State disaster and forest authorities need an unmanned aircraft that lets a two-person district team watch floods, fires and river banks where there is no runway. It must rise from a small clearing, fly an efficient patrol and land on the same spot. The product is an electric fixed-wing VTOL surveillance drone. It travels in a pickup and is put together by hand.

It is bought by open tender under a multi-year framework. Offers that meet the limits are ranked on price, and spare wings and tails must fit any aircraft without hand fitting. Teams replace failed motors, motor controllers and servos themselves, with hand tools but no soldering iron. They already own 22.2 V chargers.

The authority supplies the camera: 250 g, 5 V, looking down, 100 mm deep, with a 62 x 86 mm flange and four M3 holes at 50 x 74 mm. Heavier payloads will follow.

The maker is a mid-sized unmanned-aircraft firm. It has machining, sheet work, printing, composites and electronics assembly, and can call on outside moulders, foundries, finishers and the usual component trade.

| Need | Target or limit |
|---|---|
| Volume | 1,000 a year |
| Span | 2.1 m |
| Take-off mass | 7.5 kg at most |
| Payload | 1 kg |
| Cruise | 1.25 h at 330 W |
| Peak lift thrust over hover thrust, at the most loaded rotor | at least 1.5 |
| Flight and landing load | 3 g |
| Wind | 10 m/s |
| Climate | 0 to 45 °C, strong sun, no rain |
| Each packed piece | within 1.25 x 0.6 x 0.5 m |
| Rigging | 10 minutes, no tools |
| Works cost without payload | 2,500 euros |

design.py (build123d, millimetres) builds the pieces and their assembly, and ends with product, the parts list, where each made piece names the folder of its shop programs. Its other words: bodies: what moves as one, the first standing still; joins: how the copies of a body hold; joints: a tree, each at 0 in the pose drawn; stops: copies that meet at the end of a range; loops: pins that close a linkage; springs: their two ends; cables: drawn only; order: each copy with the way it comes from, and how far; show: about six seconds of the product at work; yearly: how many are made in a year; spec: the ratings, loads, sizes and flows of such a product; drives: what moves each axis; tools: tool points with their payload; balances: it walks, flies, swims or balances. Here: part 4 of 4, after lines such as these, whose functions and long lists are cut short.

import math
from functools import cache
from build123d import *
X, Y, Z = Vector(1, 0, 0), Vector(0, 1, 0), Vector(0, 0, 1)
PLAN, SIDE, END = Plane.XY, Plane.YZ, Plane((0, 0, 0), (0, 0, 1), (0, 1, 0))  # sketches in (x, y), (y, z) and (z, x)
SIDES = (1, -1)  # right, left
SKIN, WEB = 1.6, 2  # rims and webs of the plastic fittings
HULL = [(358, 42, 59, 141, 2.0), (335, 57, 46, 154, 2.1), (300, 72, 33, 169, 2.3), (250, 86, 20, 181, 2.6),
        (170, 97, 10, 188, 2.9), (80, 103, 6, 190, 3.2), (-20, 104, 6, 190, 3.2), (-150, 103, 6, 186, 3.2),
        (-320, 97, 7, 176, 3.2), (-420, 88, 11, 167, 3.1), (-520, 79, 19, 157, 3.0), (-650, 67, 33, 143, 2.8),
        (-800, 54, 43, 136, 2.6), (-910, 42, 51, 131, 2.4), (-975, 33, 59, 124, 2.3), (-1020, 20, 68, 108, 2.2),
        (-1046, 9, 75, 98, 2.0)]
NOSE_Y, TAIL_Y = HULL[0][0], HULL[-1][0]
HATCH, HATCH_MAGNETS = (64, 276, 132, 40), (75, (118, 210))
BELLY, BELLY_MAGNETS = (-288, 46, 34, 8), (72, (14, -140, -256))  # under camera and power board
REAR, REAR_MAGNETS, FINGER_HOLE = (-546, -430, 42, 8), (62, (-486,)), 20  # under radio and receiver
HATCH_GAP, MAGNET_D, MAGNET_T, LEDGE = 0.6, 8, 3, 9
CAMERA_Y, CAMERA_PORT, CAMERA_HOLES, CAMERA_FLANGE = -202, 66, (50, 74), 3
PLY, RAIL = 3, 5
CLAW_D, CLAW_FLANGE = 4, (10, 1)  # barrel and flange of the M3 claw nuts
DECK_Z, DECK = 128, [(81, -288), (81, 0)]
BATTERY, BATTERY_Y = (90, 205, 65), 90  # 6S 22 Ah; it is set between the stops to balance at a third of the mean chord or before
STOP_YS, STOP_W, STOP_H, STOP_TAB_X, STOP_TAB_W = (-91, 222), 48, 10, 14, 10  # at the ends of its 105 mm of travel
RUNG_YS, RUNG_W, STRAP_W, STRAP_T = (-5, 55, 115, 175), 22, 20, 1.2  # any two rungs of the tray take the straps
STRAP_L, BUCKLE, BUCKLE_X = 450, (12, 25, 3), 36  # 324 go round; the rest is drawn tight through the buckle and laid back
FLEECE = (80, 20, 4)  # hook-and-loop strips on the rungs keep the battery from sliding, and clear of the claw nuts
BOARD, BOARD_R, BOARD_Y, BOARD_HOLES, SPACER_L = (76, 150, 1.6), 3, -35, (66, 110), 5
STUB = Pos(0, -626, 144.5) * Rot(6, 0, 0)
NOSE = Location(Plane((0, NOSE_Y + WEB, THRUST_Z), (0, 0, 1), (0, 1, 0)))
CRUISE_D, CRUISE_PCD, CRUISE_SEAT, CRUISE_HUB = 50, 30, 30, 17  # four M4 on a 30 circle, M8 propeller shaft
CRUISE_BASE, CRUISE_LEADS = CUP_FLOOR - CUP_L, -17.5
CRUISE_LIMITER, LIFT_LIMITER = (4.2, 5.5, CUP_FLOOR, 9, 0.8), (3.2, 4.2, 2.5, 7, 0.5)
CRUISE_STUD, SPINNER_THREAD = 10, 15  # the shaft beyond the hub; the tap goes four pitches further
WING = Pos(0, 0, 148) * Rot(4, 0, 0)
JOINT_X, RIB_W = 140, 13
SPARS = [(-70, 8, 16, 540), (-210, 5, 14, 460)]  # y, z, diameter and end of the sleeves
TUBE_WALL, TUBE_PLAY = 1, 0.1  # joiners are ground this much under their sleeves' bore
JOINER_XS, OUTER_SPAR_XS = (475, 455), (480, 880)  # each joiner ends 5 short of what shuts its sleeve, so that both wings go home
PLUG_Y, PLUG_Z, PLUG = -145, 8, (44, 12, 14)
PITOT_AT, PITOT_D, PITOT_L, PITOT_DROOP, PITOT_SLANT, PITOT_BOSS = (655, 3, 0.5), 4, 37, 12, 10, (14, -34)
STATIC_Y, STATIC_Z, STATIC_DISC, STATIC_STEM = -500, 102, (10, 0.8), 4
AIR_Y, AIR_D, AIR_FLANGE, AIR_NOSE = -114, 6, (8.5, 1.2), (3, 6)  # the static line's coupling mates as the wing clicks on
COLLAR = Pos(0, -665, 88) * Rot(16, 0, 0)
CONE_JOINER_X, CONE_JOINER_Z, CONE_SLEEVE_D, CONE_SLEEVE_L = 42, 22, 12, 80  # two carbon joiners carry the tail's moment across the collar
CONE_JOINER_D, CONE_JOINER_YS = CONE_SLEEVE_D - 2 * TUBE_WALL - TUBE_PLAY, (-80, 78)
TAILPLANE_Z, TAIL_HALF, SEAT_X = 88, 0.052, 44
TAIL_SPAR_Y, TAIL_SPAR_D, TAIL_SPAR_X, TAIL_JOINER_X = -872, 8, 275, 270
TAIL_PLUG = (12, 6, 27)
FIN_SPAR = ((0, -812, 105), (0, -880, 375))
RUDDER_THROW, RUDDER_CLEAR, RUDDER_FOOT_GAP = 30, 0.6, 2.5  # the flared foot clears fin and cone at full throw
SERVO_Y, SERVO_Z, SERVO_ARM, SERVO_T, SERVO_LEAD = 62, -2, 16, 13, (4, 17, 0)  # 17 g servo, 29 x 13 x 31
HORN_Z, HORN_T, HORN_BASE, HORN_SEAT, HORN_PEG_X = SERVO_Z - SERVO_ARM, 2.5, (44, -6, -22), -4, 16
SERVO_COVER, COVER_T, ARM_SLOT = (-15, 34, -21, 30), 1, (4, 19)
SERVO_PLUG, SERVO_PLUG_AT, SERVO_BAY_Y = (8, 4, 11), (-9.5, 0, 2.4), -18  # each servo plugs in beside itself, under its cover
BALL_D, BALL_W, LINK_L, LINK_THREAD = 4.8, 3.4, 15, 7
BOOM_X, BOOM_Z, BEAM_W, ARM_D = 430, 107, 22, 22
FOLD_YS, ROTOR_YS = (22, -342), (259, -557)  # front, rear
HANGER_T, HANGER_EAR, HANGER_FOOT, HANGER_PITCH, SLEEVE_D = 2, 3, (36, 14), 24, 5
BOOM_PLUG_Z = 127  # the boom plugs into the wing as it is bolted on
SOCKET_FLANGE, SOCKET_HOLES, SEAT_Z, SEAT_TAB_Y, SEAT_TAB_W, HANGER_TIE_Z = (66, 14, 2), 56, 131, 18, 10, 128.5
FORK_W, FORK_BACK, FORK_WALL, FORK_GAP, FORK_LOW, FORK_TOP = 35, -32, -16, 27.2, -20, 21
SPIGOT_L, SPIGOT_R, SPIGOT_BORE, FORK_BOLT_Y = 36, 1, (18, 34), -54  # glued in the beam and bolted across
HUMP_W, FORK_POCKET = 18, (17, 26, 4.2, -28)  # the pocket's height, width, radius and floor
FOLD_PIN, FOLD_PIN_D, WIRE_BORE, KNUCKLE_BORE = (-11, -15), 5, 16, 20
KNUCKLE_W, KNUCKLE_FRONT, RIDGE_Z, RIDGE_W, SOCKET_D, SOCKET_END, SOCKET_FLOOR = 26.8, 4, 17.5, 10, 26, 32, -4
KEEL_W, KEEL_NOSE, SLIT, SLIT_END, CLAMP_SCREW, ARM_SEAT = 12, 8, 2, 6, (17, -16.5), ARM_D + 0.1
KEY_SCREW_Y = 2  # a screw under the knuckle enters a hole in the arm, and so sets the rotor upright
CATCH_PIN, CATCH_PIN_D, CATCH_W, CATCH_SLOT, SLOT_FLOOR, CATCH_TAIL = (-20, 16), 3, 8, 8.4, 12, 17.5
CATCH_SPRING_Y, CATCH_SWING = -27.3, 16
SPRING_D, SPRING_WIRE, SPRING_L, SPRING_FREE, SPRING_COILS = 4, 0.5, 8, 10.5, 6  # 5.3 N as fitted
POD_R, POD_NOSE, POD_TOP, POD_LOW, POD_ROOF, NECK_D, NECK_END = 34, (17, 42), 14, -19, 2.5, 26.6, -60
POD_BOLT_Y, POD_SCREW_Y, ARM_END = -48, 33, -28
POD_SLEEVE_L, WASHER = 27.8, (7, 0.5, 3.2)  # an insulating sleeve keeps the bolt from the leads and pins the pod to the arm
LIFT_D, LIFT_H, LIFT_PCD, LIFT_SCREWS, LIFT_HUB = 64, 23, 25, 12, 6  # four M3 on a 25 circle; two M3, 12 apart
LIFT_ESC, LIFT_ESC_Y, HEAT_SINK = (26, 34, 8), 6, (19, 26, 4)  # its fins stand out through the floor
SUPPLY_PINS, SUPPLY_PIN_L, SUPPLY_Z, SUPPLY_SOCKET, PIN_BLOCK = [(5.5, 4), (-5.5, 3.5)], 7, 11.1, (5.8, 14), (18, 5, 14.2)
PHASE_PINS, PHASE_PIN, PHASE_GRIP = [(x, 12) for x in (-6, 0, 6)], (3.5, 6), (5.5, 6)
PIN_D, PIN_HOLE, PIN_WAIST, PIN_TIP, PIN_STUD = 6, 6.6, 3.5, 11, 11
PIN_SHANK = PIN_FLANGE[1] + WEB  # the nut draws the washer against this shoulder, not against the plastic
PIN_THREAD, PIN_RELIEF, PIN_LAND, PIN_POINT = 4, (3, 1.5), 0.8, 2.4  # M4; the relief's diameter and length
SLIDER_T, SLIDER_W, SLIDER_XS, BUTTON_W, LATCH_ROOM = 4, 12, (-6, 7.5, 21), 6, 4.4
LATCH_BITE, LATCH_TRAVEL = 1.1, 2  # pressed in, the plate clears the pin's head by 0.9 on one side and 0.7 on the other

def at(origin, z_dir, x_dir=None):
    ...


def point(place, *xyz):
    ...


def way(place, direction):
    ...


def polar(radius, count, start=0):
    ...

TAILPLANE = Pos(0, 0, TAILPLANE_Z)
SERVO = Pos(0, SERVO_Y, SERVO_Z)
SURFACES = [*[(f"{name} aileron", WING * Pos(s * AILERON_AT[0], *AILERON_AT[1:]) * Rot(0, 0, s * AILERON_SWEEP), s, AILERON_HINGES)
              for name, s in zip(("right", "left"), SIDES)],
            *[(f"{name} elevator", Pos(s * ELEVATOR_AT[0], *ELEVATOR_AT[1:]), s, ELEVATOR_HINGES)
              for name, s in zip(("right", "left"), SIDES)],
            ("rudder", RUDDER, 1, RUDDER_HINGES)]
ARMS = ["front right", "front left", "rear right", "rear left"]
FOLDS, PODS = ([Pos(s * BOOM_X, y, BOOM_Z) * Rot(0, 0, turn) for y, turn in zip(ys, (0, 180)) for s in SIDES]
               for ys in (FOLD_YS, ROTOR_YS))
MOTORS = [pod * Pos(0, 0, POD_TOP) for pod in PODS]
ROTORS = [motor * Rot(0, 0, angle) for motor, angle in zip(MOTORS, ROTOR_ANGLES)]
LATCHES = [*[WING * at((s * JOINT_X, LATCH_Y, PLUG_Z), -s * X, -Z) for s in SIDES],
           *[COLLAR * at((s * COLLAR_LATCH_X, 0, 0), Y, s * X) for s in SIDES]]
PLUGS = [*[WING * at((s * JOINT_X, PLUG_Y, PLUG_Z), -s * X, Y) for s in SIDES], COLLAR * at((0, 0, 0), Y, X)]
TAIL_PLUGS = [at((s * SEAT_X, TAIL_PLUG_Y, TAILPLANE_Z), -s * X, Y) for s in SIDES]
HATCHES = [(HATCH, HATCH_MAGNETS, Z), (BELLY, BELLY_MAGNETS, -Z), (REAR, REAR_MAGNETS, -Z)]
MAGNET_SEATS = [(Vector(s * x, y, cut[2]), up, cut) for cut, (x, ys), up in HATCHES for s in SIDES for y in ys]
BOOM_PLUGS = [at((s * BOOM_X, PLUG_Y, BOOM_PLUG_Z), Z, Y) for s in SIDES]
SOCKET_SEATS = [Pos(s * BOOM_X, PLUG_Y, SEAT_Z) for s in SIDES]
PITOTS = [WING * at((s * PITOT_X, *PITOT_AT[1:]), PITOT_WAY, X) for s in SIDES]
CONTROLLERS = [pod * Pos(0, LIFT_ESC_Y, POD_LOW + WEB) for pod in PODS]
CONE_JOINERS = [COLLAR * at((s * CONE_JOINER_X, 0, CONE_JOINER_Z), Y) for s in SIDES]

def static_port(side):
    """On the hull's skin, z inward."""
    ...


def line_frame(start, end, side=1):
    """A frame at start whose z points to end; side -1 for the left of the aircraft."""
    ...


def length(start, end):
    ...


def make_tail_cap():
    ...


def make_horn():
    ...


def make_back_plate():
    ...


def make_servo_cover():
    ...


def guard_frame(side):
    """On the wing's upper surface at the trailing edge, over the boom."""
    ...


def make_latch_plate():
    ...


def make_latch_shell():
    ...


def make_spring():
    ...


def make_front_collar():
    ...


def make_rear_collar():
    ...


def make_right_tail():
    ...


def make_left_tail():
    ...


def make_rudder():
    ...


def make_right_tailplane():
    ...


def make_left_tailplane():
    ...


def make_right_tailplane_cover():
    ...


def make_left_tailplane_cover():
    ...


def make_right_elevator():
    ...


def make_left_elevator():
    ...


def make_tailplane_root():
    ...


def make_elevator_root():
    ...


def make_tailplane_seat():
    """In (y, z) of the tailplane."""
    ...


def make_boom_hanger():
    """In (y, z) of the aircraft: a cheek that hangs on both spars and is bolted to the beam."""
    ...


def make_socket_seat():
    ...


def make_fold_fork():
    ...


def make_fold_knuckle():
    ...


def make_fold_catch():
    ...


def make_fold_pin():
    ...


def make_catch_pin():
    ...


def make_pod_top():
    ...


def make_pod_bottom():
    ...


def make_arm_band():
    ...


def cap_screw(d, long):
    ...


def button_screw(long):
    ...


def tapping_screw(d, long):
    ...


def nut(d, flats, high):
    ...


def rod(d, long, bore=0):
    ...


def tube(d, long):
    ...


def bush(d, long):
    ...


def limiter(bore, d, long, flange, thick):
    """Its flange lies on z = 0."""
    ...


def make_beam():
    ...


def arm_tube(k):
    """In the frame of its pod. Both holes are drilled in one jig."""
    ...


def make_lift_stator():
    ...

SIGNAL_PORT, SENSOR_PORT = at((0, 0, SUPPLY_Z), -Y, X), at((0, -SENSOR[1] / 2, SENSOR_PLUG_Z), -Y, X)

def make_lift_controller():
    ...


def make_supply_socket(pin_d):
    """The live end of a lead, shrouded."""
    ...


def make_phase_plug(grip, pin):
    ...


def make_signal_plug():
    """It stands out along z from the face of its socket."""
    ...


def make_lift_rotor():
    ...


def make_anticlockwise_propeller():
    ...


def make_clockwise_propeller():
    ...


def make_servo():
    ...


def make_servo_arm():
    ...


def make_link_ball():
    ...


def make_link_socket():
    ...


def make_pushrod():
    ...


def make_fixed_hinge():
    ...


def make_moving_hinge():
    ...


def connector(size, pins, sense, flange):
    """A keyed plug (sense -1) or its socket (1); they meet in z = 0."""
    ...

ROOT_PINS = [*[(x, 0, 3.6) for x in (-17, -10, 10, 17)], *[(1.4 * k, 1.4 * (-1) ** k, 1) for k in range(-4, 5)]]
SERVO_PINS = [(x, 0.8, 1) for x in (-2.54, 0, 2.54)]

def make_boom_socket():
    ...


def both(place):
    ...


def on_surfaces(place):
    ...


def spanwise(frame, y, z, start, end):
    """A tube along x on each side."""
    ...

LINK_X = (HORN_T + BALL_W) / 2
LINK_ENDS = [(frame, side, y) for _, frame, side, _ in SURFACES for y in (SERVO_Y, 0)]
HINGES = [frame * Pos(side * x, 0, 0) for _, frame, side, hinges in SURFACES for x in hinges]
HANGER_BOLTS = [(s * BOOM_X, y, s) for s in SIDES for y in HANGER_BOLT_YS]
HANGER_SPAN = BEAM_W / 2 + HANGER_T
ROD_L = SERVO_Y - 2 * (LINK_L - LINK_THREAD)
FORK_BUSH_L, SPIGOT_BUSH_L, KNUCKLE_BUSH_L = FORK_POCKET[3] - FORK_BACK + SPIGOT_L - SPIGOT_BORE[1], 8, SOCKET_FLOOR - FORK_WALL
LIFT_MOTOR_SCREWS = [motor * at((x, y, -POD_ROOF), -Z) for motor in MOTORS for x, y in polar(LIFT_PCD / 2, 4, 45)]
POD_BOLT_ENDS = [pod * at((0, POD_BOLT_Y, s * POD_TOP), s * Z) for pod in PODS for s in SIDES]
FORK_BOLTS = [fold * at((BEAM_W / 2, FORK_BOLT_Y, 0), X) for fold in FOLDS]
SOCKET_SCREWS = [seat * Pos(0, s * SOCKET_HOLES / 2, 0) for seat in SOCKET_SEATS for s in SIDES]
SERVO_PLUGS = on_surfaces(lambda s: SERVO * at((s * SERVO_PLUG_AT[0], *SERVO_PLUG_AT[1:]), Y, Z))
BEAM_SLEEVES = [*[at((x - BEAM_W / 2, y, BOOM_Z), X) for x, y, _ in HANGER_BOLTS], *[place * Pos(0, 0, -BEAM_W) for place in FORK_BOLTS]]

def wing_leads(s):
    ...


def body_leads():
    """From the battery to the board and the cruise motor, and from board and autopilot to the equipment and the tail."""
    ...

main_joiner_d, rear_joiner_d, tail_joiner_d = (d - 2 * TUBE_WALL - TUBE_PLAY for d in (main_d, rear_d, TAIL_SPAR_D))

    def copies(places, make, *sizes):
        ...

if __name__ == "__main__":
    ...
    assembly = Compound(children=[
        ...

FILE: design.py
        *copies([latch * Pos(0, 0, WEB + 0.1) for latch in LATCHES], make_latch_plate),  # Latch plate
        *copies([latch * Pos(0, 0, WEB) for latch in LATCHES], make_latch_shell),  # Latch shell
        *copies([latch * at((SLIDER_XS[0], 0, WEB + LATCH_ROOM / 2), -X) for latch in LATCHES], make_spring),  # Latch spring

        COLLAR * make_front_collar(),  # Front collar-1
        COLLAR * make_rear_collar(),  # Rear collar-1
        *copies([place * Pos(0, 0, WEB) for place in CONE_JOINERS], tube, CONE_SLEEVE_D, CONE_SLEEVE_L),  # Cone sleeve
        *copies([place * Pos(0, 0, CONE_JOINER_YS[0]) for place in CONE_JOINERS], tube, CONE_JOINER_D, CONE_JOINER_YS[1] - CONE_JOINER_YS[0]),  # Cone joiner
        make_right_tail(),  # Right tail-1
        make_left_tail(),  # Left tail-1
        at((0, TAIL_Y, sum(HULL[-1][2:4]) / 2), -Y, X) * make_tail_cap(),  # Tail cap-1
        make_rudder(),  # Rudder-1
        line_frame(*FIN_SPAR) * tube(TAIL_SPAR_D, length(*FIN_SPAR)),  # Fin spar-1
        at((WEB - SEAT_X, TAIL_SPAR_Y, TAILPLANE_Z), X) * tube(TAIL_SPAR_D, 2 * (SEAT_X - WEB)),  # Tail sleeve-1
        at((-TAIL_JOINER_X, TAIL_SPAR_Y, TAILPLANE_Z), X) * tube(tail_joiner_d, 2 * TAIL_JOINER_X),  # Tail joiner-1
        *copies(both(lambda s: TAILPLANE * Location(SIDE.offset(s * (SEAT_X - WEB / 2) - WEB / 2))), make_tailplane_seat),  # Tailplane seat
        *copies(spanwise(TAILPLANE, TAIL_SPAR_Y, 0, SEAT_X + 1, TAIL_SPAR_X), tube, TAIL_SPAR_D, TAIL_SPAR_X - SEAT_X - 1),  # Tailplane spar
        TAILPLANE * make_right_tailplane(),  # Right tailplane-1
        TAILPLANE * make_left_tailplane(),  # Left tailplane-1
        TAILPLANE * make_right_tailplane_cover(),  # Right tailplane cover-1
        TAILPLANE * make_left_tailplane_cover(),  # Left tailplane cover-1
        TAILPLANE * make_right_elevator(),  # Right elevator-1
        TAILPLANE * make_left_elevator(),  # Left elevator-1
        *copies([TAILPLANE, TAILPLANE * Rot(0, 180, 0)], make_tailplane_root),  # Tailplane root
        *copies([TAILPLANE, TAILPLANE * Rot(0, 180, 0)], make_elevator_root),  # Elevator root
        *copies(TAIL_PLUGS, lambda: connector((*TAIL_PLUG[:2], 8), SERVO_PINS, 1, WEB)),  # Tailplane socket
        *copies(TAIL_PLUGS, lambda: connector(TAIL_PLUG, SERVO_PINS, -1, 0)),  # Tailplane plug

        *copies(HINGES, make_fixed_hinge),  # Fixed hinge leaf
        *copies(HINGES, make_moving_hinge),  # Moving hinge leaf
        *copies(on_surfaces(lambda s: SERVO * Rot(0, 90 - 90 * s, 0)), make_servo),  # Servo
        *copies(on_surfaces(lambda s: SERVO * Rot(0, 0, 90 - 90 * s)), make_servo_arm),  # Servo arm
        *copies(SERVO_PLUGS, lambda: connector(SERVO_PLUG, SERVO_PINS, 1, 0)),  # Servo socket
        *copies(SERVO_PLUGS, lambda: connector(SERVO_PLUG, SERVO_PINS, -1, 0)),  # Servo plug
        *copies(on_surfaces(lambda s: SERVO * Pos(0, 0, -(SERVO_T + COVER_T) / 2) * Rot(0, 90 - 90 * s, 0)), make_servo_cover),  # Servo cover
        *copies(on_surfaces(lambda s: Pos(0, 0, 0)), make_horn),  # Horn
        *copies(on_surfaces(lambda s: Pos(0, 0, 0)), make_back_plate),  # Back plate
        *copies([frame * Pos(-s * LINK_X, y, HORN_Z) for frame, s, y in LINK_ENDS], make_link_ball),  # Link ball
        *copies([frame * Pos(-s * LINK_X, y, HORN_Z) * Rot(0, 0, 180 * (y > 0)) for frame, s, y in LINK_ENDS], make_link_socket),  # Link socket
        *copies([frame * at((-s * (LINK_X + BALL_W / 2), y, HORN_Z), -s * X) for frame, s, y in LINK_ENDS], cap_screw, 2, 10),  # Link screw
        *copies([frame * at((s * HORN_T / 2, y, HORN_Z), s * X) for frame, s, y in LINK_ENDS], nut, 2, 4, 2.2),  # Link nut
        *copies(on_surfaces(lambda s: at((-s * LINK_X, (SERVO_Y - ROD_L) / 2, HORN_Z), -Y)), make_pushrod),  # Pushrod

        *copies([frame * at((-s * LINK_X, abs(y - LINK_L), HORN_Z), -Y if y else Y) for frame, s, y in LINK_ENDS], nut, 2, 4, 1.6),  # Pushrod nut

        *copies(both(lambda s: Pos(s * BOOM_X, 0, BOOM_Z)), make_beam),  # Beam
        *copies([Location(SIDE.offset(s * BOOM_X + x)) for s in SIDES for x in (BEAM_W / 2, -HANGER_SPAN)], make_boom_hanger),  # Boom hanger
        *copies(BEAM_SLEEVES, rod, SLEEVE_D, BEAM_W, 3.2),  # Beam sleeve
        *copies(SOCKET_SEATS, make_socket_seat),  # Socket seat
        *copies(BOOM_PLUGS, make_boom_socket),  # Boom socket
        *copies([place * at((0, 0, -SOCKET_FLANGE[2]), -Z) for place in SOCKET_SCREWS], button_screw, 10),  # Socket screw
        *copies([place * Pos(0, 0, HANGER_T) for place in SOCKET_SCREWS], nut, 3, 5.5, 4),  # Socket nut
        *copies(BOOM_PLUGS, lambda: connector(PLUG, ROOT_PINS, -1, BOOM_PLUG_Z - BOOM_Z - BEAM_W / 2 - 1.5)),  # Boom plug
        *copies([at((x + s * HANGER_SPAN, y, BOOM_Z), s * X) for x, y, s in HANGER_BOLTS], button_screw, 35),  # Hanger bolt
        *copies([at((x - s * HANGER_SPAN, y, BOOM_Z), -s * X) for x, y, s in HANGER_BOLTS], nut, 3, 5.5, 4),  # Hanger nut
        *copies(FOLDS, make_fold_fork),  # Fold fork
        *copies(FORK_BOLTS, button_screw, 30),  # Fork bolt
        *copies([place * at((0, 0, -BEAM_W), -Z) for place in FORK_BOLTS], nut, 3, 5.5, 4),  # Fork nut
        *copies(FOLDS, make_fold_knuckle),  # Fold knuckle
        *copies(FOLDS, make_fold_catch),  # Fold catch
        *copies([fold * at((0, FORK_POCKET[3], 0), -Y) for fold in FOLDS], bush, WIRE_BORE, FORK_BUSH_L),  # Fork bush
        *copies([fold * at((0, FORK_BACK - SPIGOT_L, 0), Y) for fold in FOLDS], bush, SPIGOT_BORE[0], SPIGOT_BUSH_L),  # Spigot bush
        *copies([fold * at((0, FORK_WALL, 0), Y) for fold in FOLDS], bush, KNUCKLE_BORE, KNUCKLE_BUSH_L),  # Knuckle bush
        *copies([fold * at((-FORK_W / 2, *FOLD_PIN), X) for fold in FOLDS], make_fold_pin),  # Fold pin
        *copies([fold * at((-HUMP_W / 2, *CATCH_PIN), X) for fold in FOLDS], make_catch_pin),  # Catch pin
        *copies([fold * Pos(0, CATCH_SPRING_Y, CATCH_TAIL - SPRING_L) for fold in FOLDS], make_spring),  # Catch spring
        *copies([fold * at((KEEL_W / 2, *CLAMP_SCREW), X) for fold in FOLDS], cap_screw, 3, 12),  # Clamp screw
        *copies([fold * at((0, KEY_SCREW_Y, FORK_LOW), -Z) for fold in FOLDS], cap_screw, 3, 10),  # Key screw
        *copies(PODS[:2], arm_tube, 0),  # Front arm
        *copies(PODS[2:], arm_tube, 1),  # Rear arm
        *copies([pod * at((0, NECK_END, 0), -Y) for pod in PODS], make_arm_band),  # Arm band
        *copies(PODS, make_pod_top),  # Pod top
        *copies(PODS, make_pod_bottom),  # Pod bottom
        *copies([pod * Pos(0, POD_BOLT_Y, -POD_SLEEVE_L / 2) for pod in PODS], rod, SLEEVE_D, POD_SLEEVE_L, 3.2),  # Pod sleeve
        *copies(POD_BOLT_ENDS, rod, *WASHER),  # Pod washer
        *copies([end * Pos(0, 0, WASHER[1]) for end in POD_BOLT_ENDS[::2]], button_screw, 35),  # Pod bolt
        *copies([end * Pos(0, 0, WASHER[1]) for end in POD_BOLT_ENDS[1::2]], nut, 3, 5.5, 4),  # Pod nut
        *copies([pod * at((0, POD_SCREW_Y, -WEB), -Z) for pod in PODS], tapping_screw, 2.9, 9.5),  # Pod screw
        *copies(CONTROLLERS, make_lift_controller),  # Lift controller
        *copies([place * at((SUPPLY_PINS[0][0], 0, SUPPLY_Z), -Y) for place in CONTROLLERS], make_supply_socket, SUPPLY_PINS[0][1]),  # Plus socket
        *copies([place * at((SUPPLY_PINS[1][0], 0, SUPPLY_Z), -Y) for place in CONTROLLERS], make_supply_socket, SUPPLY_PINS[1][1]),  # Minus socket
        *copies([place * SIGNAL_PORT for place in CONTROLLERS], make_signal_plug),  # Signal plug
        *copies([place * Pos(x, y, LIFT_ESC[2]) for place in CONTROLLERS for x, y in PHASE_PINS], make_phase_plug, PHASE_GRIP, PHASE_PIN),  # Phase plug
        *copies(MOTORS, make_lift_stator),  # Lift stator
        *copies(LIFT_MOTOR_SCREWS, limiter, *LIFT_LIMITER),  # Lift limiter
        *copies([place * Pos(0, 0, LIFT_LIMITER[4]) for place in LIFT_MOTOR_SCREWS], button_screw, 8),  # Lift motor screw
        *copies(ROTORS, make_lift_rotor),  # Lift rotor
        *copies([ROTORS[k] * Pos(0, 0, LIFT_H) for k in (0, 3)], make_anticlockwise_propeller),  # Anticlockwise propeller
        *copies([ROTORS[k] * Pos(0, 0, LIFT_H) for k in (1, 2)], make_clockwise_propeller),  # Clockwise propeller
        *copies([rotor * Pos(0, s * LIFT_SCREWS / 2, LIFT_H + LIFT_HUB) for rotor in ROTORS for s in SIDES], button_screw, 10),  # Propeller screw
    ])


# ======== The product

def named(piece, *numbers):
    return [f"{piece}-{n}" for n in numbers]


def run(piece, k, each):
    """The k-th set of so many copies of a piece."""
    return named(piece, *range(k * each + 1, (k + 1) * each + 1))


def made(material, finish, *names, **more):
    return {name: {"folder": name.lower().replace(" ", "_"), "material": material, "finish": finish, **more} for name in names}


def pairs(*names):
    return [f"{hand} {name}" for name in names for hand in ("Right", "Left")]


def bought(what, finish, material, grams, threads=()):
    return {"bought": what, "finish": finish, "material": material, "grams": grams, **({"threads": list(threads)} if threads else {})}


def carbon(d, long, what="tube"):
    """Roll-wrapped, 1 mm wall, 1.55 g/cm3."""
    grams = round(math.pi * (d - TUBE_WALL) * TUBE_WALL * long * 0.00155)
    return bought(f"carbon fibre {what} {d:g} x {d - 2 * TUBE_WALL:g} x {round(long)}", "black plastic", "carbon fibre", grams)


def joiner(sleeve_d, long):
    """A tube that slides in a sleeve. The sleeves are glued with the joiners in them, so that all lie parallel."""
    return carbon(sleeve_d - 2 * TUBE_WALL - TUBE_PLAY, long, "telescoping tube, ground to h9,")


def thread(d, pitch, start, end, male=False):
    return {"male": male, "d": d, "pitch": pitch, "from": list(start), "to": list(end)}


def put(names, direction=None, travel=40, **more):
    step = {"put": [names] if isinstance(names, str) else list(names), **more}
    return {**step, "from": list(direction), "travel": travel} if direction else step


def group(name, *steps):
    return {"group": name, "steps": list(steps)}


def hinge(name, on, moves, place, xyz, axis, **more):
    return {"name": name, "type": "hinge", "on": on, "moves": moves, "at": list(point(place, *xyz)), "axis": list(way(place, axis)), **more}


WHITE, BLACK, ANODISED = "white plastic", "#1b1b1d plastic", "#1b1b1d anodised"
LIFT_MOTOR = "brushless outrunner motor 5208, 380 rpm/V, 22.2 V 900 W, two ball bearings"
CRUISE_MOTOR = "brushless outrunner motor 4120, 400 rpm/V, 22.2 V 1300 W, two ball bearings, magnetic shaft sensor"
SERVO_UNIT = "digital servo 17 g, metal gears, 6 V, 0.35 N m"
MAIN_CONNECTOR = "keyed anti-spark connector with 8 mm contacts and panel flange, 150 A, 250 A for 10 s"
CRUISE_NUT_Z = CRUISE_SEAT + CRUISE_HUB
HATCH_NAMES = ["Battery hatch", "Belly hatch", "Rear hatch"]
MODULES = ["right wing", "left wing", "tail"]  # what pulls off for the case

pieces = {
    **made("foam", WHITE, *pairs("fuselage", "wing", "spar cover", "aileron", "tail", "tailplane", "tailplane cover", "elevator"),
           "Rudder", *HATCH_NAMES),
    **made("foam", "dark grey plastic", "Foot pad"),  # EVA sheet, for which the shop's foam stands
    **made("ASA", BLACK, *pairs("body rib", "wing rib"), "Front collar", "Rear collar", "Tailplane root", "Elevator root", "Antenna plate",
           "Inlet grille", "Edge guard", "Latch shell", "Back plate"),
    **made("ASA", WHITE, "Nose ring", "Outlet grille"),
    **made("ASA", BLACK, "Tailplane seat", "Tail cap"),
    **made("ASA", WHITE, "Servo cover", "Sensor lid"),
    **made("PA6-GF30", BLACK, "Motor cup", "Pod top", "Pod bottom", "Horn"),
    **made("plywood", "plywood", "Battery tray", "Battery stop", "Upper deck", "Rear shelf", "Roof rail"),
    **made("aluminium 6061-T6", ANODISED, "Fold fork", "Fold catch", "Boom hanger", "Socket seat", "Latch plate"),
    **made("aluminium 6061-T6", ANODISED, "Fold knuckle", threads=[thread(3, 0.5, (-SLIT / 2, *CLAMP_SCREW), (-KEEL_W / 2, *CLAMP_SCREW)),
                                                                  thread(3, 0.5, (0, KEY_SCREW_Y, FORK_LOW), (0, KEY_SCREW_Y, -ARM_SEAT / 2))]),
    **made("aluminium 6061-T6", "#b8862d anodised", "Arm band"),
    **made("aluminium 6061-T6", "#1565d8 anodised", "Spinner", threads=[thread(8, 1.25, (0, 0, 0), (0, 0, SPINNER_THREAD))]),
    **made("aluminium 6061-T6", "aluminium", "Cross tie"),
    **made("stainless steel 303", "stainless steel", "Latch pin", threads=[thread(4, 0.7, (0, 0, -PIN_SHANK - PIN_RELIEF[1]), (0, 0, -PIN_STUD), True)]),
    **made("stainless steel 420", "stainless steel", "Fold pin"),
    **made("stainless steel 303", "stainless steel", "Catch pin"),
    **{name: {"folder": "spring", "material": "stainless steel 304", "finish": "stainless steel"} for name in ("Latch spring", "Catch spring")},
    **made("FR4", "green plastic", "Power board"),

    "Main centre sleeve": carbon(SPARS[0][2], 2 * (JOINT_X - WEB)),
    "Rear centre sleeve": carbon(SPARS[1][2], 2 * (JOINT_X - WEB)),
    "Main joiner": joiner(SPARS[0][2], 2 * JOINER_XS[0]),
    "Rear joiner": joiner(SPARS[1][2], 2 * JOINER_XS[1]),
    "Main spar": carbon(SPARS[0][2], SPARS[0][3] - JOINT_X - WEB),
    "Outer spar": joiner(SPARS[0][2], OUTER_SPAR_XS[1] - OUTER_SPAR_XS[0]),
    "Rear spar": carbon(SPARS[1][2], SPARS[1][3] - JOINT_X - WEB),
    "Cone sleeve": carbon(CONE_SLEEVE_D, CONE_SLEEVE_L),
    "Cone joiner": joiner(CONE_SLEEVE_D, CONE_JOINER_YS[1] - CONE_JOINER_YS[0]),
    "Fin spar": carbon(TAIL_SPAR_D, length(*FIN_SPAR)),
    "Tail sleeve": carbon(TAIL_SPAR_D, 2 * (SEAT_X - WEB)),
    "Tail joiner": joiner(TAIL_SPAR_D, 2 * TAIL_JOINER_X),
    "Tailplane spar": carbon(TAIL_SPAR_D, TAIL_SPAR_X - SEAT_X - 1),
    **{name: carbon(ARM_D, abs(ROTOR_YS[k] - FOLD_YS[k]) + ARM_END - SOCKET_FLOOR, "tube, cross-drilled,") for k, name in enumerate(("Front arm", "Rear arm"))},
    "Beam": bought("carbon fibre square tube 22 x 22 x 1 x 300, drilled and slotted", "black plastic", "carbon fibre", 38),
    "Front stiffener": bought("carbon fibre strip 8 x 3 x 400", "black plastic", "carbon fibre", 15),
    "Rear stiffener": bought("carbon fibre strip 8 x 3 x 231", "black plastic", "carbon fibre", 9),

    "Lift stator": bought(LIFT_MOTOR, ANODISED, "aluminium", 85, [thread(3, 0.5, (x, y, 0), (x, y, 6.5)) for x, y in polar(LIFT_PCD / 2, 4, 45)]),
    "Lift rotor": bought(LIFT_MOTOR, ANODISED, "aluminium", 55,
                         [thread(3, 0.5, (0, s * LIFT_SCREWS / 2, LIFT_H), (0, s * LIFT_SCREWS / 2, LIFT_H - 4.8)) for s in SIDES]),
    "Cruise stator": bought(CRUISE_MOTOR, "copper", "steel", 170,
                            [thread(4, 0.7, (x, y, CRUISE_BASE), (x, y, CRUISE_BASE + 7)) for x, y in polar(CRUISE_PCD / 2, 4, 45)]),
    "Cruise rotor": bought(CRUISE_MOTOR, "#1565d8 anodised", "aluminium", 120,
                           [thread(8, 1.25, (0, 0, CRUISE_NUT_Z - 3), (0, 0, CRUISE_NUT_Z + CRUISE_STUD), True)]),
    "Anticlockwise propeller": bought("carbon propeller 17 x 5.8 in, anticlockwise", "#2a2a2c plastic", "carbon fibre", 26),
    "Clockwise propeller": bought("carbon propeller 17 x 5.8 in, clockwise", "#2a2a2c plastic", "carbon fibre", 26),
    "Cruise propeller": bought("glass-filled nylon propeller 17 x 10 in", "#8c8c8e plastic", "PA6-GF30", 55),
    "Lift controller": bought("brushless speed controller 6S 40 A with current limit, finned heat sink and on-board bullet contacts",
                              "dark grey plastic", "FR4", 25),
    "Plus socket": bought("shrouded bullet socket 4 mm, 70 A", "red plastic", "PA6", 1.2),
    "Minus socket": bought("shrouded bullet socket 3.5 mm, 50 A", BLACK, "PA6", 1),
    "Phase plug": bought("sleeved bullet plug 3.5 mm, 50 A", BLACK, "PA6", 0.7),
    "Signal plug": bought("keyed wire-to-board plug, 2 poles at 1 mm", WHITE, "PA6", 0.1),
    "Sensor plug": bought("keyed wire-to-board plug, 3 poles at 1 mm", WHITE, "PA6", 0.1),
    "Cruise controller": bought("brushless speed controller 6S 80 A with heat sink, on-board bullet contacts, shaft sensor input and blade parking, "
                                "its current limit set to 60 A", "aluminium", "aluminium", 65),
    "Cruise plug": bought("sleeved bullet plug 4 mm, 70 A", BLACK, "PA6", 1),
    "Servo": bought(SERVO_UNIT, BLACK, "PA6", 16),
    "Servo arm": bought(SERVO_UNIT, BLACK, "PA6", 1),
    **{name: bought("keyed in-line servo connector, 3 pins at 2.54 mm, 3 A", BLACK, "PBT-GF30", 0.5) for name in ("Servo socket", "Servo plug")},
    "Fixed hinge leaf": bought("pinned point hinge 3 mm", WHITE, "PA6", 0.2),
    "Moving hinge leaf": bought("pinned point hinge 3 mm", WHITE, "PA6", 0.2),
    "Link ball": bought("ball link M2", "brass", "brass", 0.3),
    "Link socket": bought("ball link M2", BLACK, "PA6", 0.3, [thread(2, 0.4, (0, LINK_L, 0), (0, LINK_L - LINK_THREAD - 1, 0))]),
    "Battery": bought("lithium polymer battery pack 6S 22.2 V 22 Ah, with protection board and thermistor", "#30343c plastic", "lithium polymer", 2490),
    "Battery strap": {**bought(f"hook-and-loop cinch strap {STRAP_W} x {STRAP_L} with buckle", "black fabric", "fabric", 8), "flexible": True},
    "Battery grip": bought(f"self-adhesive hook-and-loop strip {FLEECE[0]} x {FLEECE[1]}", "black fabric", "fabric", 1),
    "Battery socket": bought(MAIN_CONNECTOR, BLACK, "PA6", 17),
    "Battery plug": bought(MAIN_CONNECTOR, BLACK, "PA6", 19),
    **{name: bought(f"keyed connector, 4 contacts of 40 A and 9 signal contacts, {half}", "green plastic", "PBT-GF30", grams) for name, half, grams in (
        ("Root socket", "socket", 10), ("Root plug", "plug", 10), ("Boom socket", "socket with panel flange", 11), ("Boom plug", "plug", 10))},
    "Tailplane socket": bought("servo connector, 3 pins at 2.54 mm, socket", BLACK, "PBT-GF30", 1),
    "Tailplane plug": bought("servo connector, 3 pins at 2.54 mm, plug", BLACK, "PBT-GF30", 2),
    "Arming switch": bought("arming push button 3.3 V with lamp", "red plastic", "ABS", 4),
    "Autopilot": bought("autopilot module 5.3 V 2.5 W with three inertial sensors and two barometers", "#e0701c plastic", "aluminium", 73),
    "Camera": bought("surveillance camera 5 V 5 W with zoom lens and mounting flange", "dark grey plastic", "aluminium", 250),
    "Radio": bought("control and video radio 2.4 GHz, 5 V 4 W", "aluminium", "aluminium", 45),
    "Satellite receiver": bought("satellite receiver with compass, CAN, 5 V 1 W", BLACK, "ABS", 45),
    "Airspeed sensor": bought("differential pressure sensor module 5 V with two barbs and a keyed socket", "green plastic", "FR4", 4),
    "Pitot tube": bought(f"pitot tube {PITOT_D} x {PITOT_L} with a slanted mouth and one barb", "aluminium", "aluminium", 2),
    "Static port": bought(f"flush static port {STATIC_DISC[0]} mm with barb", WHITE, "ABS", 0.2),
    "Hose cross": bought("barbed cross for hose of 1.5 mm bore", WHITE, "PA6", 0.3),
    **{f"Air {half}": bought(f"blind-mate hose coupling {AIR_NOSE[0]} mm with O-ring and barb, {half}", "brass", "brass", 2) for half in ("socket", "nipple")},
    "Mast antenna": bought("flexible whip antenna 2.4 GHz, M8 stud", BLACK, "ABS", 25, [thread(8, 1.25, (0, 0, 0), (0, 0, -11), True)]),
    "Helix antenna": bought("helix satellite antenna 28 x 58", BLACK, "ABS", 18),
    "Fork bush": bought(f"nylon cable bush {WIRE_BORE} x {FORK_BUSH_L}", BLACK, "PA6", 0.2),
    "Spigot bush": bought(f"nylon cable bush {SPIGOT_BORE[0]} x {SPIGOT_BUSH_L}", BLACK, "PA6", 0.3),
    "Knuckle bush": bought(f"nylon cable bush {KNUCKLE_BORE} x {KNUCKLE_BUSH_L}", BLACK, "PA6", 0.5),
    "Board spacer": bought(f"nylon spacer 7 x 3.2 x {SPACER_L}", WHITE, "PA6", 0.2),
    "Pod sleeve": bought(f"epoxy-glass insulating sleeve {SLEEVE_D} x 3.2 x {POD_SLEEVE_L}", "green plastic", "FR4", 0.6),
    "Lift limiter": bought(f"flanged compression limiter M3 x {LIFT_LIMITER[2]}", "zinc steel", "steel", 0.25),
    "Cruise limiter": bought(f"flanged compression limiter M4 x {CRUISE_LIMITER[2]}", "zinc steel", "steel", 0.55),
    "Beam sleeve": bought(f"aluminium spacer {SLEEVE_D} x 3.2 x {BEAM_W}", "aluminium", "aluminium", 0.7),
    "Tie washer": bought("nylon washer DIN 9021, 9 x 3.2 x 0.8", WHITE, "PA6", 0.05),
    "Claw nut": bought("claw nut M3 for 3 mm plywood", "zinc steel", "steel", 0.7, [thread(3, 0.5, (0, 0, CLAW_FLANGE[1]), (0, 0, -PLY))]),
    # Screws that go into metal without a lock nut take medium threadlocker
    **{name: {"bought": what} for name, what in {
        "Magnet": f"MAGNET {MAGNET_D}x{MAGNET_T}", "Mast nut": "ISO4032 M8", "Latch nut": "ISO10511 M4", "Link nut": "ISO10511 M2",
        "Pushrod nut": "ISO4032 M2", "Pushrod": f"ROD M2x{ROD_L}", "Board screw": "ISO7380 M3x10", "Camera screw": "ISO7380 M3x8",
        "Plug screw": "ISO7380 M3x8", "Cruise motor screw": "ISO4762 M4x10", "Lift motor screw": "ISO7380 M3x8",
        "Autopilot screw": "ISO7380 M3x8", "Socket nut": "ISO10511 M3", "Latch washer": "ISO7089 M4"}.items()},
    **{name: {"bought": what, "finish": "#26262a zinc steel"} for name, what in {  # black zinc, against the weather
        "Tie screw": "ISO7380 M3x8", "Ring screw": "TAPPING 2.2x9.5", "Hanger bolt": "ISO7380 M3x35", "Hanger nut": "ISO10511 M3",
        "Link screw": "ISO4762 M2x10", "Pod screw": "TAPPING 2.9x9.5", "Plate screw": "ISO7380 M3x20", "Fork bolt": "ISO7380 M3x30",
        "Fork nut": "ISO10511 M3", "Socket screw": "ISO7380 M3x10", "Key screw": "ISO4762 M3x10", "Pod washer": "ISO7089 M3",
        "Clamp screw": "ISO4762 M3x12", "Pod bolt": "ISO7380 M3x35", "Pod nut": "ISO10511 M3", "Propeller screw": "ISO7380 M3x10"}.items()},
}

bodies = {"frame": ["Right fuselage-1"], "cruise propeller": ["Cruise rotor-1", "Cruise propeller-1", "Spinner-1"]}
joins, stops, loops, springs = [], [], [], []
joints = [hinge("cruise", "frame", "cruise propeller", NOSE, (0, 0, 0), Z)]
drives = [{"joint": "cruise", "by": ["Cruise stator-1", "Cruise rotor-1"], "rated": 0.8, "peak": 1.4, "speed": 45000, "brake": False}]


def glue(base, *others):
    joins.extend([other, base, "glue"] for other in others)


tape = glue


def magnets(cut, sides=SIDES, in_hatch=False):
    return named("Magnet", *[k + 1 + in_hatch * len(MAGNET_SEATS) for k, (seat, _, of) in enumerate(MAGNET_SEATS)
                             if of == cut and math.copysign(1, seat.X) in sides])


# ---- Control surfaces: the foam, what it hangs on, its throw (trailing edge down is positive), its other pieces
CONTROLS = [("Right aileron-1", "Right wing-1", (-22, 28), []), ("Left aileron-1", "Left wing-1", (-22, 28), []),
            ("Right elevator-1", "Right tailplane-1", (-28, 22), ["Elevator root-1"]),
            ("Left elevator-1", "Left tailplane-1", (-28, 22), ["Elevator root-2"]),
            ("Rudder-1", "Right tail-1", (-RUDDER_THROW, RUDDER_THROW), [])]
control_steps = []
for k, ((name, frame, side, hinges), (foam, fixed, throw, fittings)) in enumerate(zip(SURFACES, CONTROLS)):
    n, first = k + 1, sum(len(surface[3]) for surface in SURFACES[:k]) + 1
    leaves = [named(leaf, *range(first, first + len(hinges))) for leaf in ("Fixed hinge leaf", "Moving hinge leaf")]
    module = MODULES[min(k, 2)]
    balls, sockets, screws, nuts, locks = (run(piece, k, 2) for piece in ("Link ball", "Link socket", "Link screw", "Link nut", "Pushrod nut"))
    bodies[name] = [foam, f"Horn-{n}", f"Back plate-{n}", *fittings, *leaves[1], balls[1], screws[1], nuts[1]]
    bodies[f"{name} servo arm"] = [f"Servo arm-{n}", balls[0], screws[0], nuts[0]]
    bodies[f"{name} pushrod"] = [f"Pushrod-{n}", *sockets, *locks]
    glue(foam, f"Horn-{n}", f"Back plate-{n}", *fittings, *leaves[1])
    glue(fixed, *leaves[0])
    tape(fixed, f"Servo-{n}", f"Servo socket-{n}")
    tape(f"Servo cover-{n}", f"Servo-{n}", fixed.replace("wing", "spar cover").replace("tailplane", "tailplane cover"))
    joints += [hinge(name, module, name, frame, (0, 0, 0), X, range=list(throw)),
               hinge(f"{name} servo", module, f"{name} servo arm", frame, (0, SERVO_Y, SERVO_Z), X),
               hinge(f"{name} link", f"{name} servo arm", f"{name} pushrod", frame, (-side * LINK_X, SERVO_Y, HORN_Z), X)]
    loops.append({"between": [f"{name} pushrod", name], "at": list(point(frame, -side * LINK_X, 0, HORN_Z)), "axis": list(way(frame, X))})
    drives.append({"joint": name, "by": [f"Servo-{n}", f"Servo arm-{n}"], "rated": 0.3, "peak": 0.39, "speed": 380, "brake": False})
    aft, under, beside = way(frame, -Y), way(frame, -Z), way(frame, -side * X)
    control_steps.append([
        put(f"Servo plug-{n}", path=[list(aft * 6), list(under * 40)]), put([f"Servo-{n}", f"Servo arm-{n}"], under), put(f"Servo cover-{n}", under),
        *[put(pair, aft) for pair in zip(*leaves)],
        group(name, put(foam), put(f"Horn-{n}", under), put(f"Back plate-{n}", -under), *[put(fitting, beside) for fitting in fittings]),
        put(f"@{name}", aft),
        group(f"{name} pushrod", put(f"Pushrod-{n}"), put(locks[0], -aft), put(locks[1], aft),
              put([sockets[0], balls[0]], -aft), put([sockets[1], balls[1]], aft)),
        put(f"@{name} pushrod", beside, 10), put(screws, beside, 12), put(nuts, -beside, 8)])

# ---- Rotor arms
arm_steps = []
for k, (arm, fold, pod) in enumerate(zip(ARMS, FOLDS, PODS)):
    n, module = k + 1, MODULES[k % 2]
    shaft = f"{('Front', 'Rear')[k // 2]} arm-{k % 2 + 1}"
    prop = f"{'Anticlockwise' if k in (0, 3) else 'Clockwise'} propeller-{k // 2 + 1}"
    fork, knuckle, catch, top, bottom = (f"{piece}-{n}" for piece in ("Fold fork", "Fold knuckle", "Fold catch", "Pod top", "Pod bottom"))
    washers, beam_sleeve = run("Pod washer", k, 2), f"Beam sleeve-{len(HANGER_BOLTS) + n}"
    loom_ends, phases = [f"{piece}-{n}" for piece in ("Plus socket", "Minus socket", "Signal plug")], run("Phase plug", k, 3)
    bodies[f"{arm} arm"] = [knuckle, shaft, top, bottom, *washers, *run("Lift motor screw", k, 4), *run("Lift limiter", k, 4), *loom_ends, *phases,
                            *[f"{piece}-{n}" for piece in ("Knuckle bush", "Clamp screw", "Key screw", "Arm band", "Pod sleeve", "Pod bolt", "Pod nut",
                                                           "Pod screw", "Lift controller", "Lift stator")]]
    bodies[f"{arm} propeller"] = [f"Lift rotor-{n}", prop, *run("Propeller screw", k, 2)]
    bodies[f"{arm} catch"] = [catch]
    joins += [[fork, f"Beam-{k % 2 + 1}", "glue"], [f"Fold pin-{n}", fork, "press"], [f"Catch pin-{n}", fork, "press"], [shaft, knuckle, "clamp"],
              [f"Arm band-{n}", shaft, "glue"], [f"Knuckle bush-{n}", knuckle, "glue"]]
    joins += [[plug, f"Lift controller-{n}", "press"] for plug in (*loom_ends, *phases)]  # they hold by their sprung contacts
    glue(fork, f"Fork bush-{n}", f"Spigot bush-{n}")
    glue(shaft, f"Pod sleeve-{n}")
    glue(f"Beam-{k % 2 + 1}", beam_sleeve)
    tape(bottom, f"Lift controller-{n}")
    # Thrust presses the arm on its stop; the catch bears only its weight. It folds down once the wing is in the hand
    joints += [hinge(f"{arm} catch", module, f"{arm} catch", fold, (0, *CATCH_PIN), X, range=[0, CATCH_SWING]),
               hinge(f"{arm} fold", module, f"{arm} arm", fold, (0, *FOLD_PIN), -X, range=[0, 90], after={f"{arm} catch": CATCH_SWING},
                     holds_by=[catch, knuckle], lifted=True),
               hinge(f"{arm} rotor", f"{arm} arm", f"{arm} propeller", pod, (0, 0, POD_TOP), Z if k in (0, 3) else -Z)]
    stops += [*[{"joint": f"{arm} catch", "at": angle, "between": [catch, other]} for angle, other in ((0, knuckle), (CATCH_SWING, fork))],
              *[{"joint": f"{arm} fold", "at": angle, "between": [knuckle, fork]} for angle in (0, 90)]]
    springs.append({"copy": f"Catch spring-{n}", "from": [module, list(point(fold, 0, CATCH_SPRING_Y, CATCH_TAIL - SPRING_L))],
                    "to": [f"{arm} catch", list(point(fold, 0, CATCH_SPRING_Y, CATCH_TAIL))]})
    drives.append({"joint": f"{arm} rotor", "by": [f"Lift stator-{n}", f"Lift rotor-{n}"], "rated": 0.5, "peak": 1.0, "speed": 42000, "brake": False})
    out, across = way(fold, Y), way(fold, X)
    arm_steps.append([
        group(f"{arm} motor", put(top), put(run("Lift limiter", k, 4), -Z), put([f"Lift stator-{n}", f"Lift rotor-{n}"], Z),
              put(run("Lift motor screw", k, 4), -Z)),
        group(f"{arm} arm", put(shaft), put(f"Arm band-{n}", out, 60), put(f"Pod sleeve-{n}", Z), put(knuckle, -out), put(f"Knuckle bush-{n}", -out),
              put(f"Key screw-{n}", -Z), put(f"Clamp screw-{n}", across)),
        group(f"{arm} fork", put(fork), put(f"Fork bush-{n}", out), put(f"Spigot bush-{n}", -out)),
        put(f"@{arm} fork", out, 50), put(beam_sleeve, across), put(f"Fork bolt-{n}", across), put(f"Fork nut-{n}", -across),
        put(f"@{arm} arm", out), put(f"Fold pin-{n}", across), put(f"Catch spring-{n}", Z), put(catch, Z),
        put(f"Catch pin-{n}", across),
        # The loom now hangs out of the arm's end: the controller is plugged on, and the pod is shut last
        group(f"{arm} pod", put(bottom), put(f"Lift controller-{n}", Z), put(loom_ends, path=[list(-out * 8), list(Z * 30)]), put(phases, Z)),
        put(f"@{arm} motor", Z), put(f"@{arm} pod", -Z), put(f"Pod screw-{n}", -Z), put(washers[0], Z), put(f"Pod bolt-{n}", Z),
        put(washers[1], -Z), put(f"Pod nut-{n}", -Z), put(prop, Z), put(run("Propeller screw", k, 2), Z)])

# ---- Quick latches and the plugs beside them
PULLS = [380, 380, 90]  # until each module is free
LATCH_NAMES = ["right wing latch", "left wing latch", "right tail latch", "left tail latch"]
SOCKET_RIBS, PLUG_RIBS = ["Right body rib-1", "Left body rib-1", "Front collar-1"], ["Right wing rib-1", "Left wing rib-1", "Rear collar-1"]
for k, (name, latch) in enumerate(zip(LATCH_NAMES, LATCHES)):
    n, level = k + 1, WEB + LATCH_ROOM / 2
    bodies[name] = [f"Latch plate-{n}"]
    glue(SOCKET_RIBS[min(k, 2)], f"Latch shell-{n}")
    joints.append({"name": name, "type": "slide", "on": "frame", "moves": name, "at": list(point(latch, 0, 0, level)), "axis": list(way(latch, -X)),
                   "range": [0, LATCH_TRAVEL]})
    stops += [{"joint": name, "at": travel, "between": [f"Latch plate-{n}", f"Latch shell-{n}"]} for travel in (0, LATCH_TRAVEL)]
    springs.append({"copy": f"Latch spring-{n}", "from": ["frame", list(point(latch, SLIDER_XS[0] - SPRING_L, 0, level))],
                    "to": [name, list(point(latch, SLIDER_XS[0], 0, level))]})
for k in range(3):
    glue(SOCKET_RIBS[k], f"Root socket-{k + 1}")
    glue(PLUG_RIBS[k], f"Root plug-{k + 1}")


def latch_numbers(k):
    return [k + 1] if k < 2 else [3, 4]


def socket_rib(k):
    """A body rib or the front collar, fitted out."""
    inward, numbers = way(PLUGS[k], Z), latch_numbers(k)
    return group(f"socket rib {k + 1}", put(SOCKET_RIBS[k]), put([f"Root socket-{k + 1}", *[f"Air socket-{k + 1}"] * (k < 2)], inward),
                 *[put(named(piece, *numbers), inward) for piece in ("Latch plate", "Latch spring", "Latch shell")])


def plug_rib(k):
    """A wing rib or the rear collar, fitted out."""
    inward, numbers = way(PLUGS[k], Z), latch_numbers(k)
    return group(f"plug rib {k + 1}", put(PLUG_RIBS[k]), put([f"Root plug-{k + 1}", *[f"Air nipple-{k + 1}"] * (k < 2)], -inward),
                 put(named("Latch pin", *numbers), inward), *[put(named(piece, *numbers), -inward) for piece in ("Latch washer", "Latch nut")])


def click_on(k):
    """The pins push the latch plates aside."""
    aside = {f"Latch plate-{n}": list(way(LATCHES[n - 1], -X) * LATCH_TRAVEL) for n in latch_numbers(k)}
    return put(f"@{MODULES[k]}", way(PLUGS[k], -Z), PULLS[k], aside=aside)


def all_put(steps):
    return [name for step in steps for name in step.get("put") or all_put(step["steps"]) if not name.startswith("@")]


# ---- Wings and tailplane halves
module_steps, tail_steps = [], []

for k, (hand, s) in enumerate(zip(("Right", "Left"), SIDES)):
    n, below = k + 1, way(WING, -Z)
    wing, cover, tailplane, root = f"{hand} wing-1", f"{hand} spar cover-1", f"{hand} tailplane-1", f"Tailplane root-{n}"
    spars, hangers, seat = [f"Main spar-{n}", f"Rear spar-{n}"], run("Boom hanger", k, 2)[::-s], f"Socket seat-{n}"  # the inner hanger first
    glue(wing, cover, PLUG_RIBS[k], *spars, f"Outer spar-{n}", f"Pitot tube-{n}", f"Edge guard-{n}")
    tape(f"Sensor lid-{n}", cover, f"Airspeed sensor-{n}")
    glue(f"Beam-{n}", *run("Beam sleeve", k, 4), f"Boom plug-{n}")
    joins.append([f"Sensor plug-{n}", f"Airspeed sensor-{n}", "press"])
    glue(seat, *hangers)
    glue(SOCKET_RIBS[k], f"Air socket-{n}")
    glue(PLUG_RIBS[k], f"Air nipple-{n}")
    glue(spars[0], f"Outer spar-{n}", PLUG_RIBS[k], *hangers)
    glue(spars[1], PLUG_RIBS[k], *hangers)
    glue(f"{hand} fuselage-1", SOCKET_RIBS[k], "Front collar-1", "Motor cup-1", "Battery tray-1", "Upper deck-1", "Rear shelf-1", f"Roof rail-{n}",
         "Inlet grille-1", "Outlet grille-1", "Helix antenna-1", "Main centre sleeve-1", "Rear centre sleeve-1", f"Front stiffener-{n}",
         f"Rear stiffener-{n}", f"Static port-{n}", *[magnet for cut, _, _ in HATCHES for magnet in magnets(cut, [s])])
    tape(f"{hand} fuselage-1", *run("Foot pad", k, 2))
    glue(SOCKET_RIBS[k], "Main centre sleeve-1", "Rear centre sleeve-1")
    glue(f"{hand} tail-1", "Rear collar-1", "Fin spar-1", "Tail sleeve-1", "Tail cap-1", f"Tailplane seat-{n}")
    glue(f"Cone sleeve-{n}", f"{hand} fuselage-1", "Front collar-1")
    glue(f"Cone joiner-{n}", f"{hand} tail-1", "Rear collar-1")
    glue(f"Roof rail-{n}", *run("Claw nut", 6 + k, 2))
    glue(f"Tailplane seat-{n}", f"Tailplane socket-{n}")
    glue(tailplane, root, f"Tailplane spar-{n}", f"{hand} tailplane cover-1")
    glue(root, f"Tailplane plug-{n}", f"Tailplane spar-{n}")
    joins.append([root, f"Tailplane seat-{n}", "snap"])
    module_steps.append([
        plug_rib(k),
        group(f"{hand} socket", put(seat), put(f"Boom socket-{n}", -Z), put(run("Socket screw", k, 2), -Z), put(run("Socket nut", k, 2), Z)),
        group(f"{hand} spars", put(spars[0]), put(hangers[0], s * X, 200), put(f"@{hand} socket", s * X), put(hangers[1], s * X, 200),
              put(spars[1], s * X, 400), put(f"Outer spar-{n}", s * X, 80)),
        group(f"{hand} sensor", put(f"Sensor lid-{n}"), put(f"Airspeed sensor-{n}", -below), put(f"Sensor plug-{n}", way(WING, -Y))),
        group(f"{hand} beam", put(f"Beam-{n}"), put(run("Beam sleeve", k, 4), s * X), put(f"Boom plug-{n}", Z)),
        # All that is on the wing's loom goes in before the cover
        group(MODULES[k], put(wing), put(f"@{hand} spars", below, 80), put(f"Pitot tube-{n}", way(PITOTS[k], -Z), 60), put(f"@plug rib {n}", -s * X),
              put(f"Servo socket-{n}", below), put(cover, below, 80), put(f"Edge guard-{n}", way(guard_frame(s), Z)), put(f"@{hand} sensor", below),
              *control_steps[k], put(f"@{hand} beam", -Z), put(run("Hanger bolt", k, 4), s * X), put(run("Hanger nut", k, 4), -s * X),
              *arm_steps[k], *arm_steps[k + 2])])
    tail_steps += [group(f"{hand} tailplane", put(tailplane), put(f"Tailplane spar-{n}", -Z), put(root, -s * X, 50), put(f"Tailplane plug-{n}", -s * X),
                         put(f"Servo socket-{n + 2}", -Z), put(f"{hand} tailplane cover-1", -Z), *control_steps[k + 2]),
                   group(f"seat {n}", put(f"Tailplane seat-{n}"), put(f"Tailplane socket-{n}", -s * X))]
module_steps.append([
    *tail_steps, plug_rib(2),
    group("tail", put("Right tail-1"), put(["Fin spar-1", "Servo socket-5"], -X), put("Left tail-1", -X, 60), put("Tail sleeve-1", X, 100),
          put("@seat 1", X), put("@seat 2", -X), put("@plug rib 3", way(COLLAR, Y)), put(run("Cone joiner", 0, 2), way(COLLAR, Y), 100), put("Tail cap-1", -Y),
          *control_steps[4], put("Tail joiner-1", X, 340), put("@Right tailplane", X, 240), put("@Left tailplane", -X, 240))])
for k, module in enumerate(MODULES):
    moving = [copy for copies in bodies.values() for copy in copies]
    bodies[module] = [copy for copy in all_put(module_steps[k]) if copy not in moving]
    joints.insert(0, {"name": module, "type": "slide", "on": "frame", "moves": module, "at": list(PLUGS[k].position), "axis": list(way(PLUGS[k], -Z)),
                      "range": [0, PULLS[k]], "comes_out": True, "after": {LATCH_NAMES[n - 1]: LATCH_TRAVEL for n in latch_numbers(k)},
                      "holds_by": [f"Latch plate-{k + 1}", f"Latch pin-{k + 1}"]})
    stops.append({"joint": module, "at": 0, "between": [PLUG_RIBS[k], SOCKET_RIBS[k]]})

glue("Right fuselage-1", "Left fuselage-1", "Arming switch-1")
glue("Right tail-1", "Left tail-1")
glue("Battery tray-1", *run("Battery stop", 0, 2), *run("Claw nut", 0, 6))
glue("Upper deck-1", *run("Claw nut", 1, 6))
glue("Antenna plate-1", "Mast nut-1")
tape("Battery tray-1", "Cruise controller-1", *run("Battery grip", 0, 4))
joins += [[plug, "Cruise controller-1", "press"] for plug in (*run("Cruise plug", 0, 3), "Sensor plug-3")]
tape("Upper deck-1", "Hose cross-1")
tape("Rear shelf-1", "Radio-1", "Satellite receiver-1")
hatch_steps = []
for name, (cut, _, up) in zip(HATCH_NAMES, HATCHES):
    glue(f"{name}-1", *magnets(cut, in_hatch=True))
    hatch_steps += [group(name, put(f"{name}-1"), put(magnets(cut, in_hatch=True), -up, 10)), put(f"@{name}", up, 80)]
joins += [[inner, outer, "magnet"] for cut in (BELLY, REAR) for inner, outer in zip(magnets(cut), magnets(cut, in_hatch=True))]
bodies["battery hatch"] = ["Battery hatch-1", *magnets(HATCH, in_hatch=True)]
joints.append({"name": "battery hatch", "type": "slide", "on": "frame", "moves": "battery hatch", "at": [0, sum(HATCH[:2]) / 2, HATCH[2]],
               "axis": list(Z), "range": [0, 80], "loose": True})  # it sticks by its four magnets
joins += [[strap, held, "tie"] for strap in run("Battery strap", 0, 2) for held in ("Battery-1", "Battery tray-1")]


def half_steps(hand, s):
    n = (3 - s) // 2
    return [put(f"{hand} fuselage-1"), put([f"Front stiffener-{n}", f"Rear stiffener-{n}"], -s * X, 110),
            put(f"Static port-{n}", way(static_port(s), -Z)), put(f"@roof rail {n}", -s * X, 110), *[put(magnets(cut, [s]), up, 10) for cut, _, up in HATCHES]]


order = [
    group("tray", put("Battery tray-1"), put(run("Battery stop", 0, 2), Z), put(run("Claw nut", 0, 4), Z), put(named("Claw nut", 5, 6), -Z),
          put(run("Battery grip", 0, 4), Z)),
    group("deck", put("Upper deck-1"), put(named("Claw nut", 7, 8, 9, 10), Z), put(named("Claw nut", 11, 12), -Z), put("Hose cross-1", Z)),
    *[group(f"roof rail {k + 1}", put(f"Roof rail-{k + 1}"), put(run("Claw nut", 6 + k, 2), -Z)) for k in range(2)],
    group("antenna plate", put("Antenna plate-1"), put("Mast nut-1", -Z)),
    group("left half", *half_steps("Left", -1)), *half_steps("Right", 1),
    *[put(name, -X, 110) for name in ("Motor cup-1", "@tray", "@deck", "Rear shelf-1", run("Cross tie", 0, 2))], put("@left half", -X, 120),
    *[put(run(piece, k, 2), s * X) for k, s in enumerate(SIDES) for piece in ("Tie washer", "Tie screw")],
    put(["Main centre sleeve-1", "Rear centre sleeve-1"], X, 290), put(run("Cone sleeve", 0, 2), way(COLLAR, -Y), 100),
    *[step for k in range(3) for step in (socket_rib(k), put(f"@socket rib {k + 1}", way(PLUGS[k], -Z)))],
    put(["Inlet grille-1", "Outlet grille-1"], Z), put(run("Foot pad", 0, 4), -Z),
    put(run("Cruise limiter", 0, 4), -Y), put(["Cruise stator-1", "Cruise rotor-1"], Y, 60), put(run("Cruise motor screw", 0, 4), -Y),
    put("Nose ring-1", Y, 70), put(run("Ring screw", 0, 3), Y), put("Cruise controller-1", Z, 160),
    put([*run("Cruise plug", 0, 3), "Sensor plug-3"], path=[list(Y * 8), list(Z * 20), list(-Y * 20), list(Z * 140)]),
    put(["Battery socket-1", "Battery plug-1"], Z, 160), put(run("Plug screw", 0, 2), Z, 160),
    put("Autopilot-1", Z, 80), put(run("Autopilot screw", 0, 2), Z, 80), put("@antenna plate", Z), put(run("Plate screw", 0, 4), Z),
    put(run("Board spacer", 0, 4), -Z, 60), put("Power board-1", -Z, 60), put(run("Board screw", 0, 4), -Z, 60),
    put("Camera-1", -Z, 140), put(run("Camera screw", 0, 4), -Z, 140), put(["Radio-1", "Satellite receiver-1"], -Z, 130),
    put("Mast antenna-1", Z), put("Helix antenna-1", way(STUB, Z)), put("Arming switch-1", X),
    put(["Main joiner-1", "Rear joiner-1"], X, 660), *[step for k, steps in enumerate(module_steps) for step in (*steps, click_on(k))],
    put("Battery-1", path=[[0, 0, STOP_H], [0, sum(HATCH[:2]) / 2 - 2 - BATTERY_Y, 0], [0, 0, 160]]), put(run("Battery strap", 0, 2), in_place="tied"),
    *hatch_steps, put("Cruise propeller-1", Y), put("Spinner-1", Y),
]


def spin(lift, cruise):
    return {"cruise": cruise, **{f"{arm} rotor": lift for arm in ARMS}}


def steer(roll, pitch, yaw):
    return {"right aileron": roll, "left aileron": -roll, "right elevator": pitch, "left elevator": pitch, "rudder": yaw}


product = {
    "name": "Fixed-wing VTOL surveillance drone, 4+1, 2.1 m span",
    "yearly": 1000,
    "pieces": pieces, "bodies": bodies, "joins": joins, "joints": joints, "stops": stops, "loops": loops, "springs": springs, "drives": drives,
    "tools": [{"on": "Upper deck-1", "at": [0, CAMERA_Y, DECK_Z], "payload_kg": 1}],  # what the camera's seat is rated for
    "balances": True,
    # The leads are tied to the decks; ties, lugs and the small plugs on autopilot and board are left off
    "cables": [*body_leads(), *wing_leads(1), *wing_leads(-1)],
    "order": order,
    "show": [{"move": spin(1080, 0), "seconds": 1.5, "steady": True}, {"move": spin(1800, 720), "seconds": 1.2, "steady": True},
             {"move": {"cruise": 1440, **steer(22, -26, 28)}, "seconds": 1.1, "steady": True},
             {"move": {"cruise": 2340, **steer(-22, 20, -28)}, "seconds": 1.4, "steady": True},
             {"move": {**spin(2520, 2880), **steer(0, 0, 0)}, "seconds": 1.2, "steady": True}],
    "spec": {"size": [2100, None, None], "grams": 7500, "volts": 22.2, "watts": 330, "run_hours": 1.25,
             # Peak thrust of a lift rotor and of the cruise propeller
             "loads": [{"on": "Lift stator-1", "newtons": 35, "way": list(Z)}, {"on": "Cruise stator-1", "newtons": 50, "way": list(Y)}]},
}
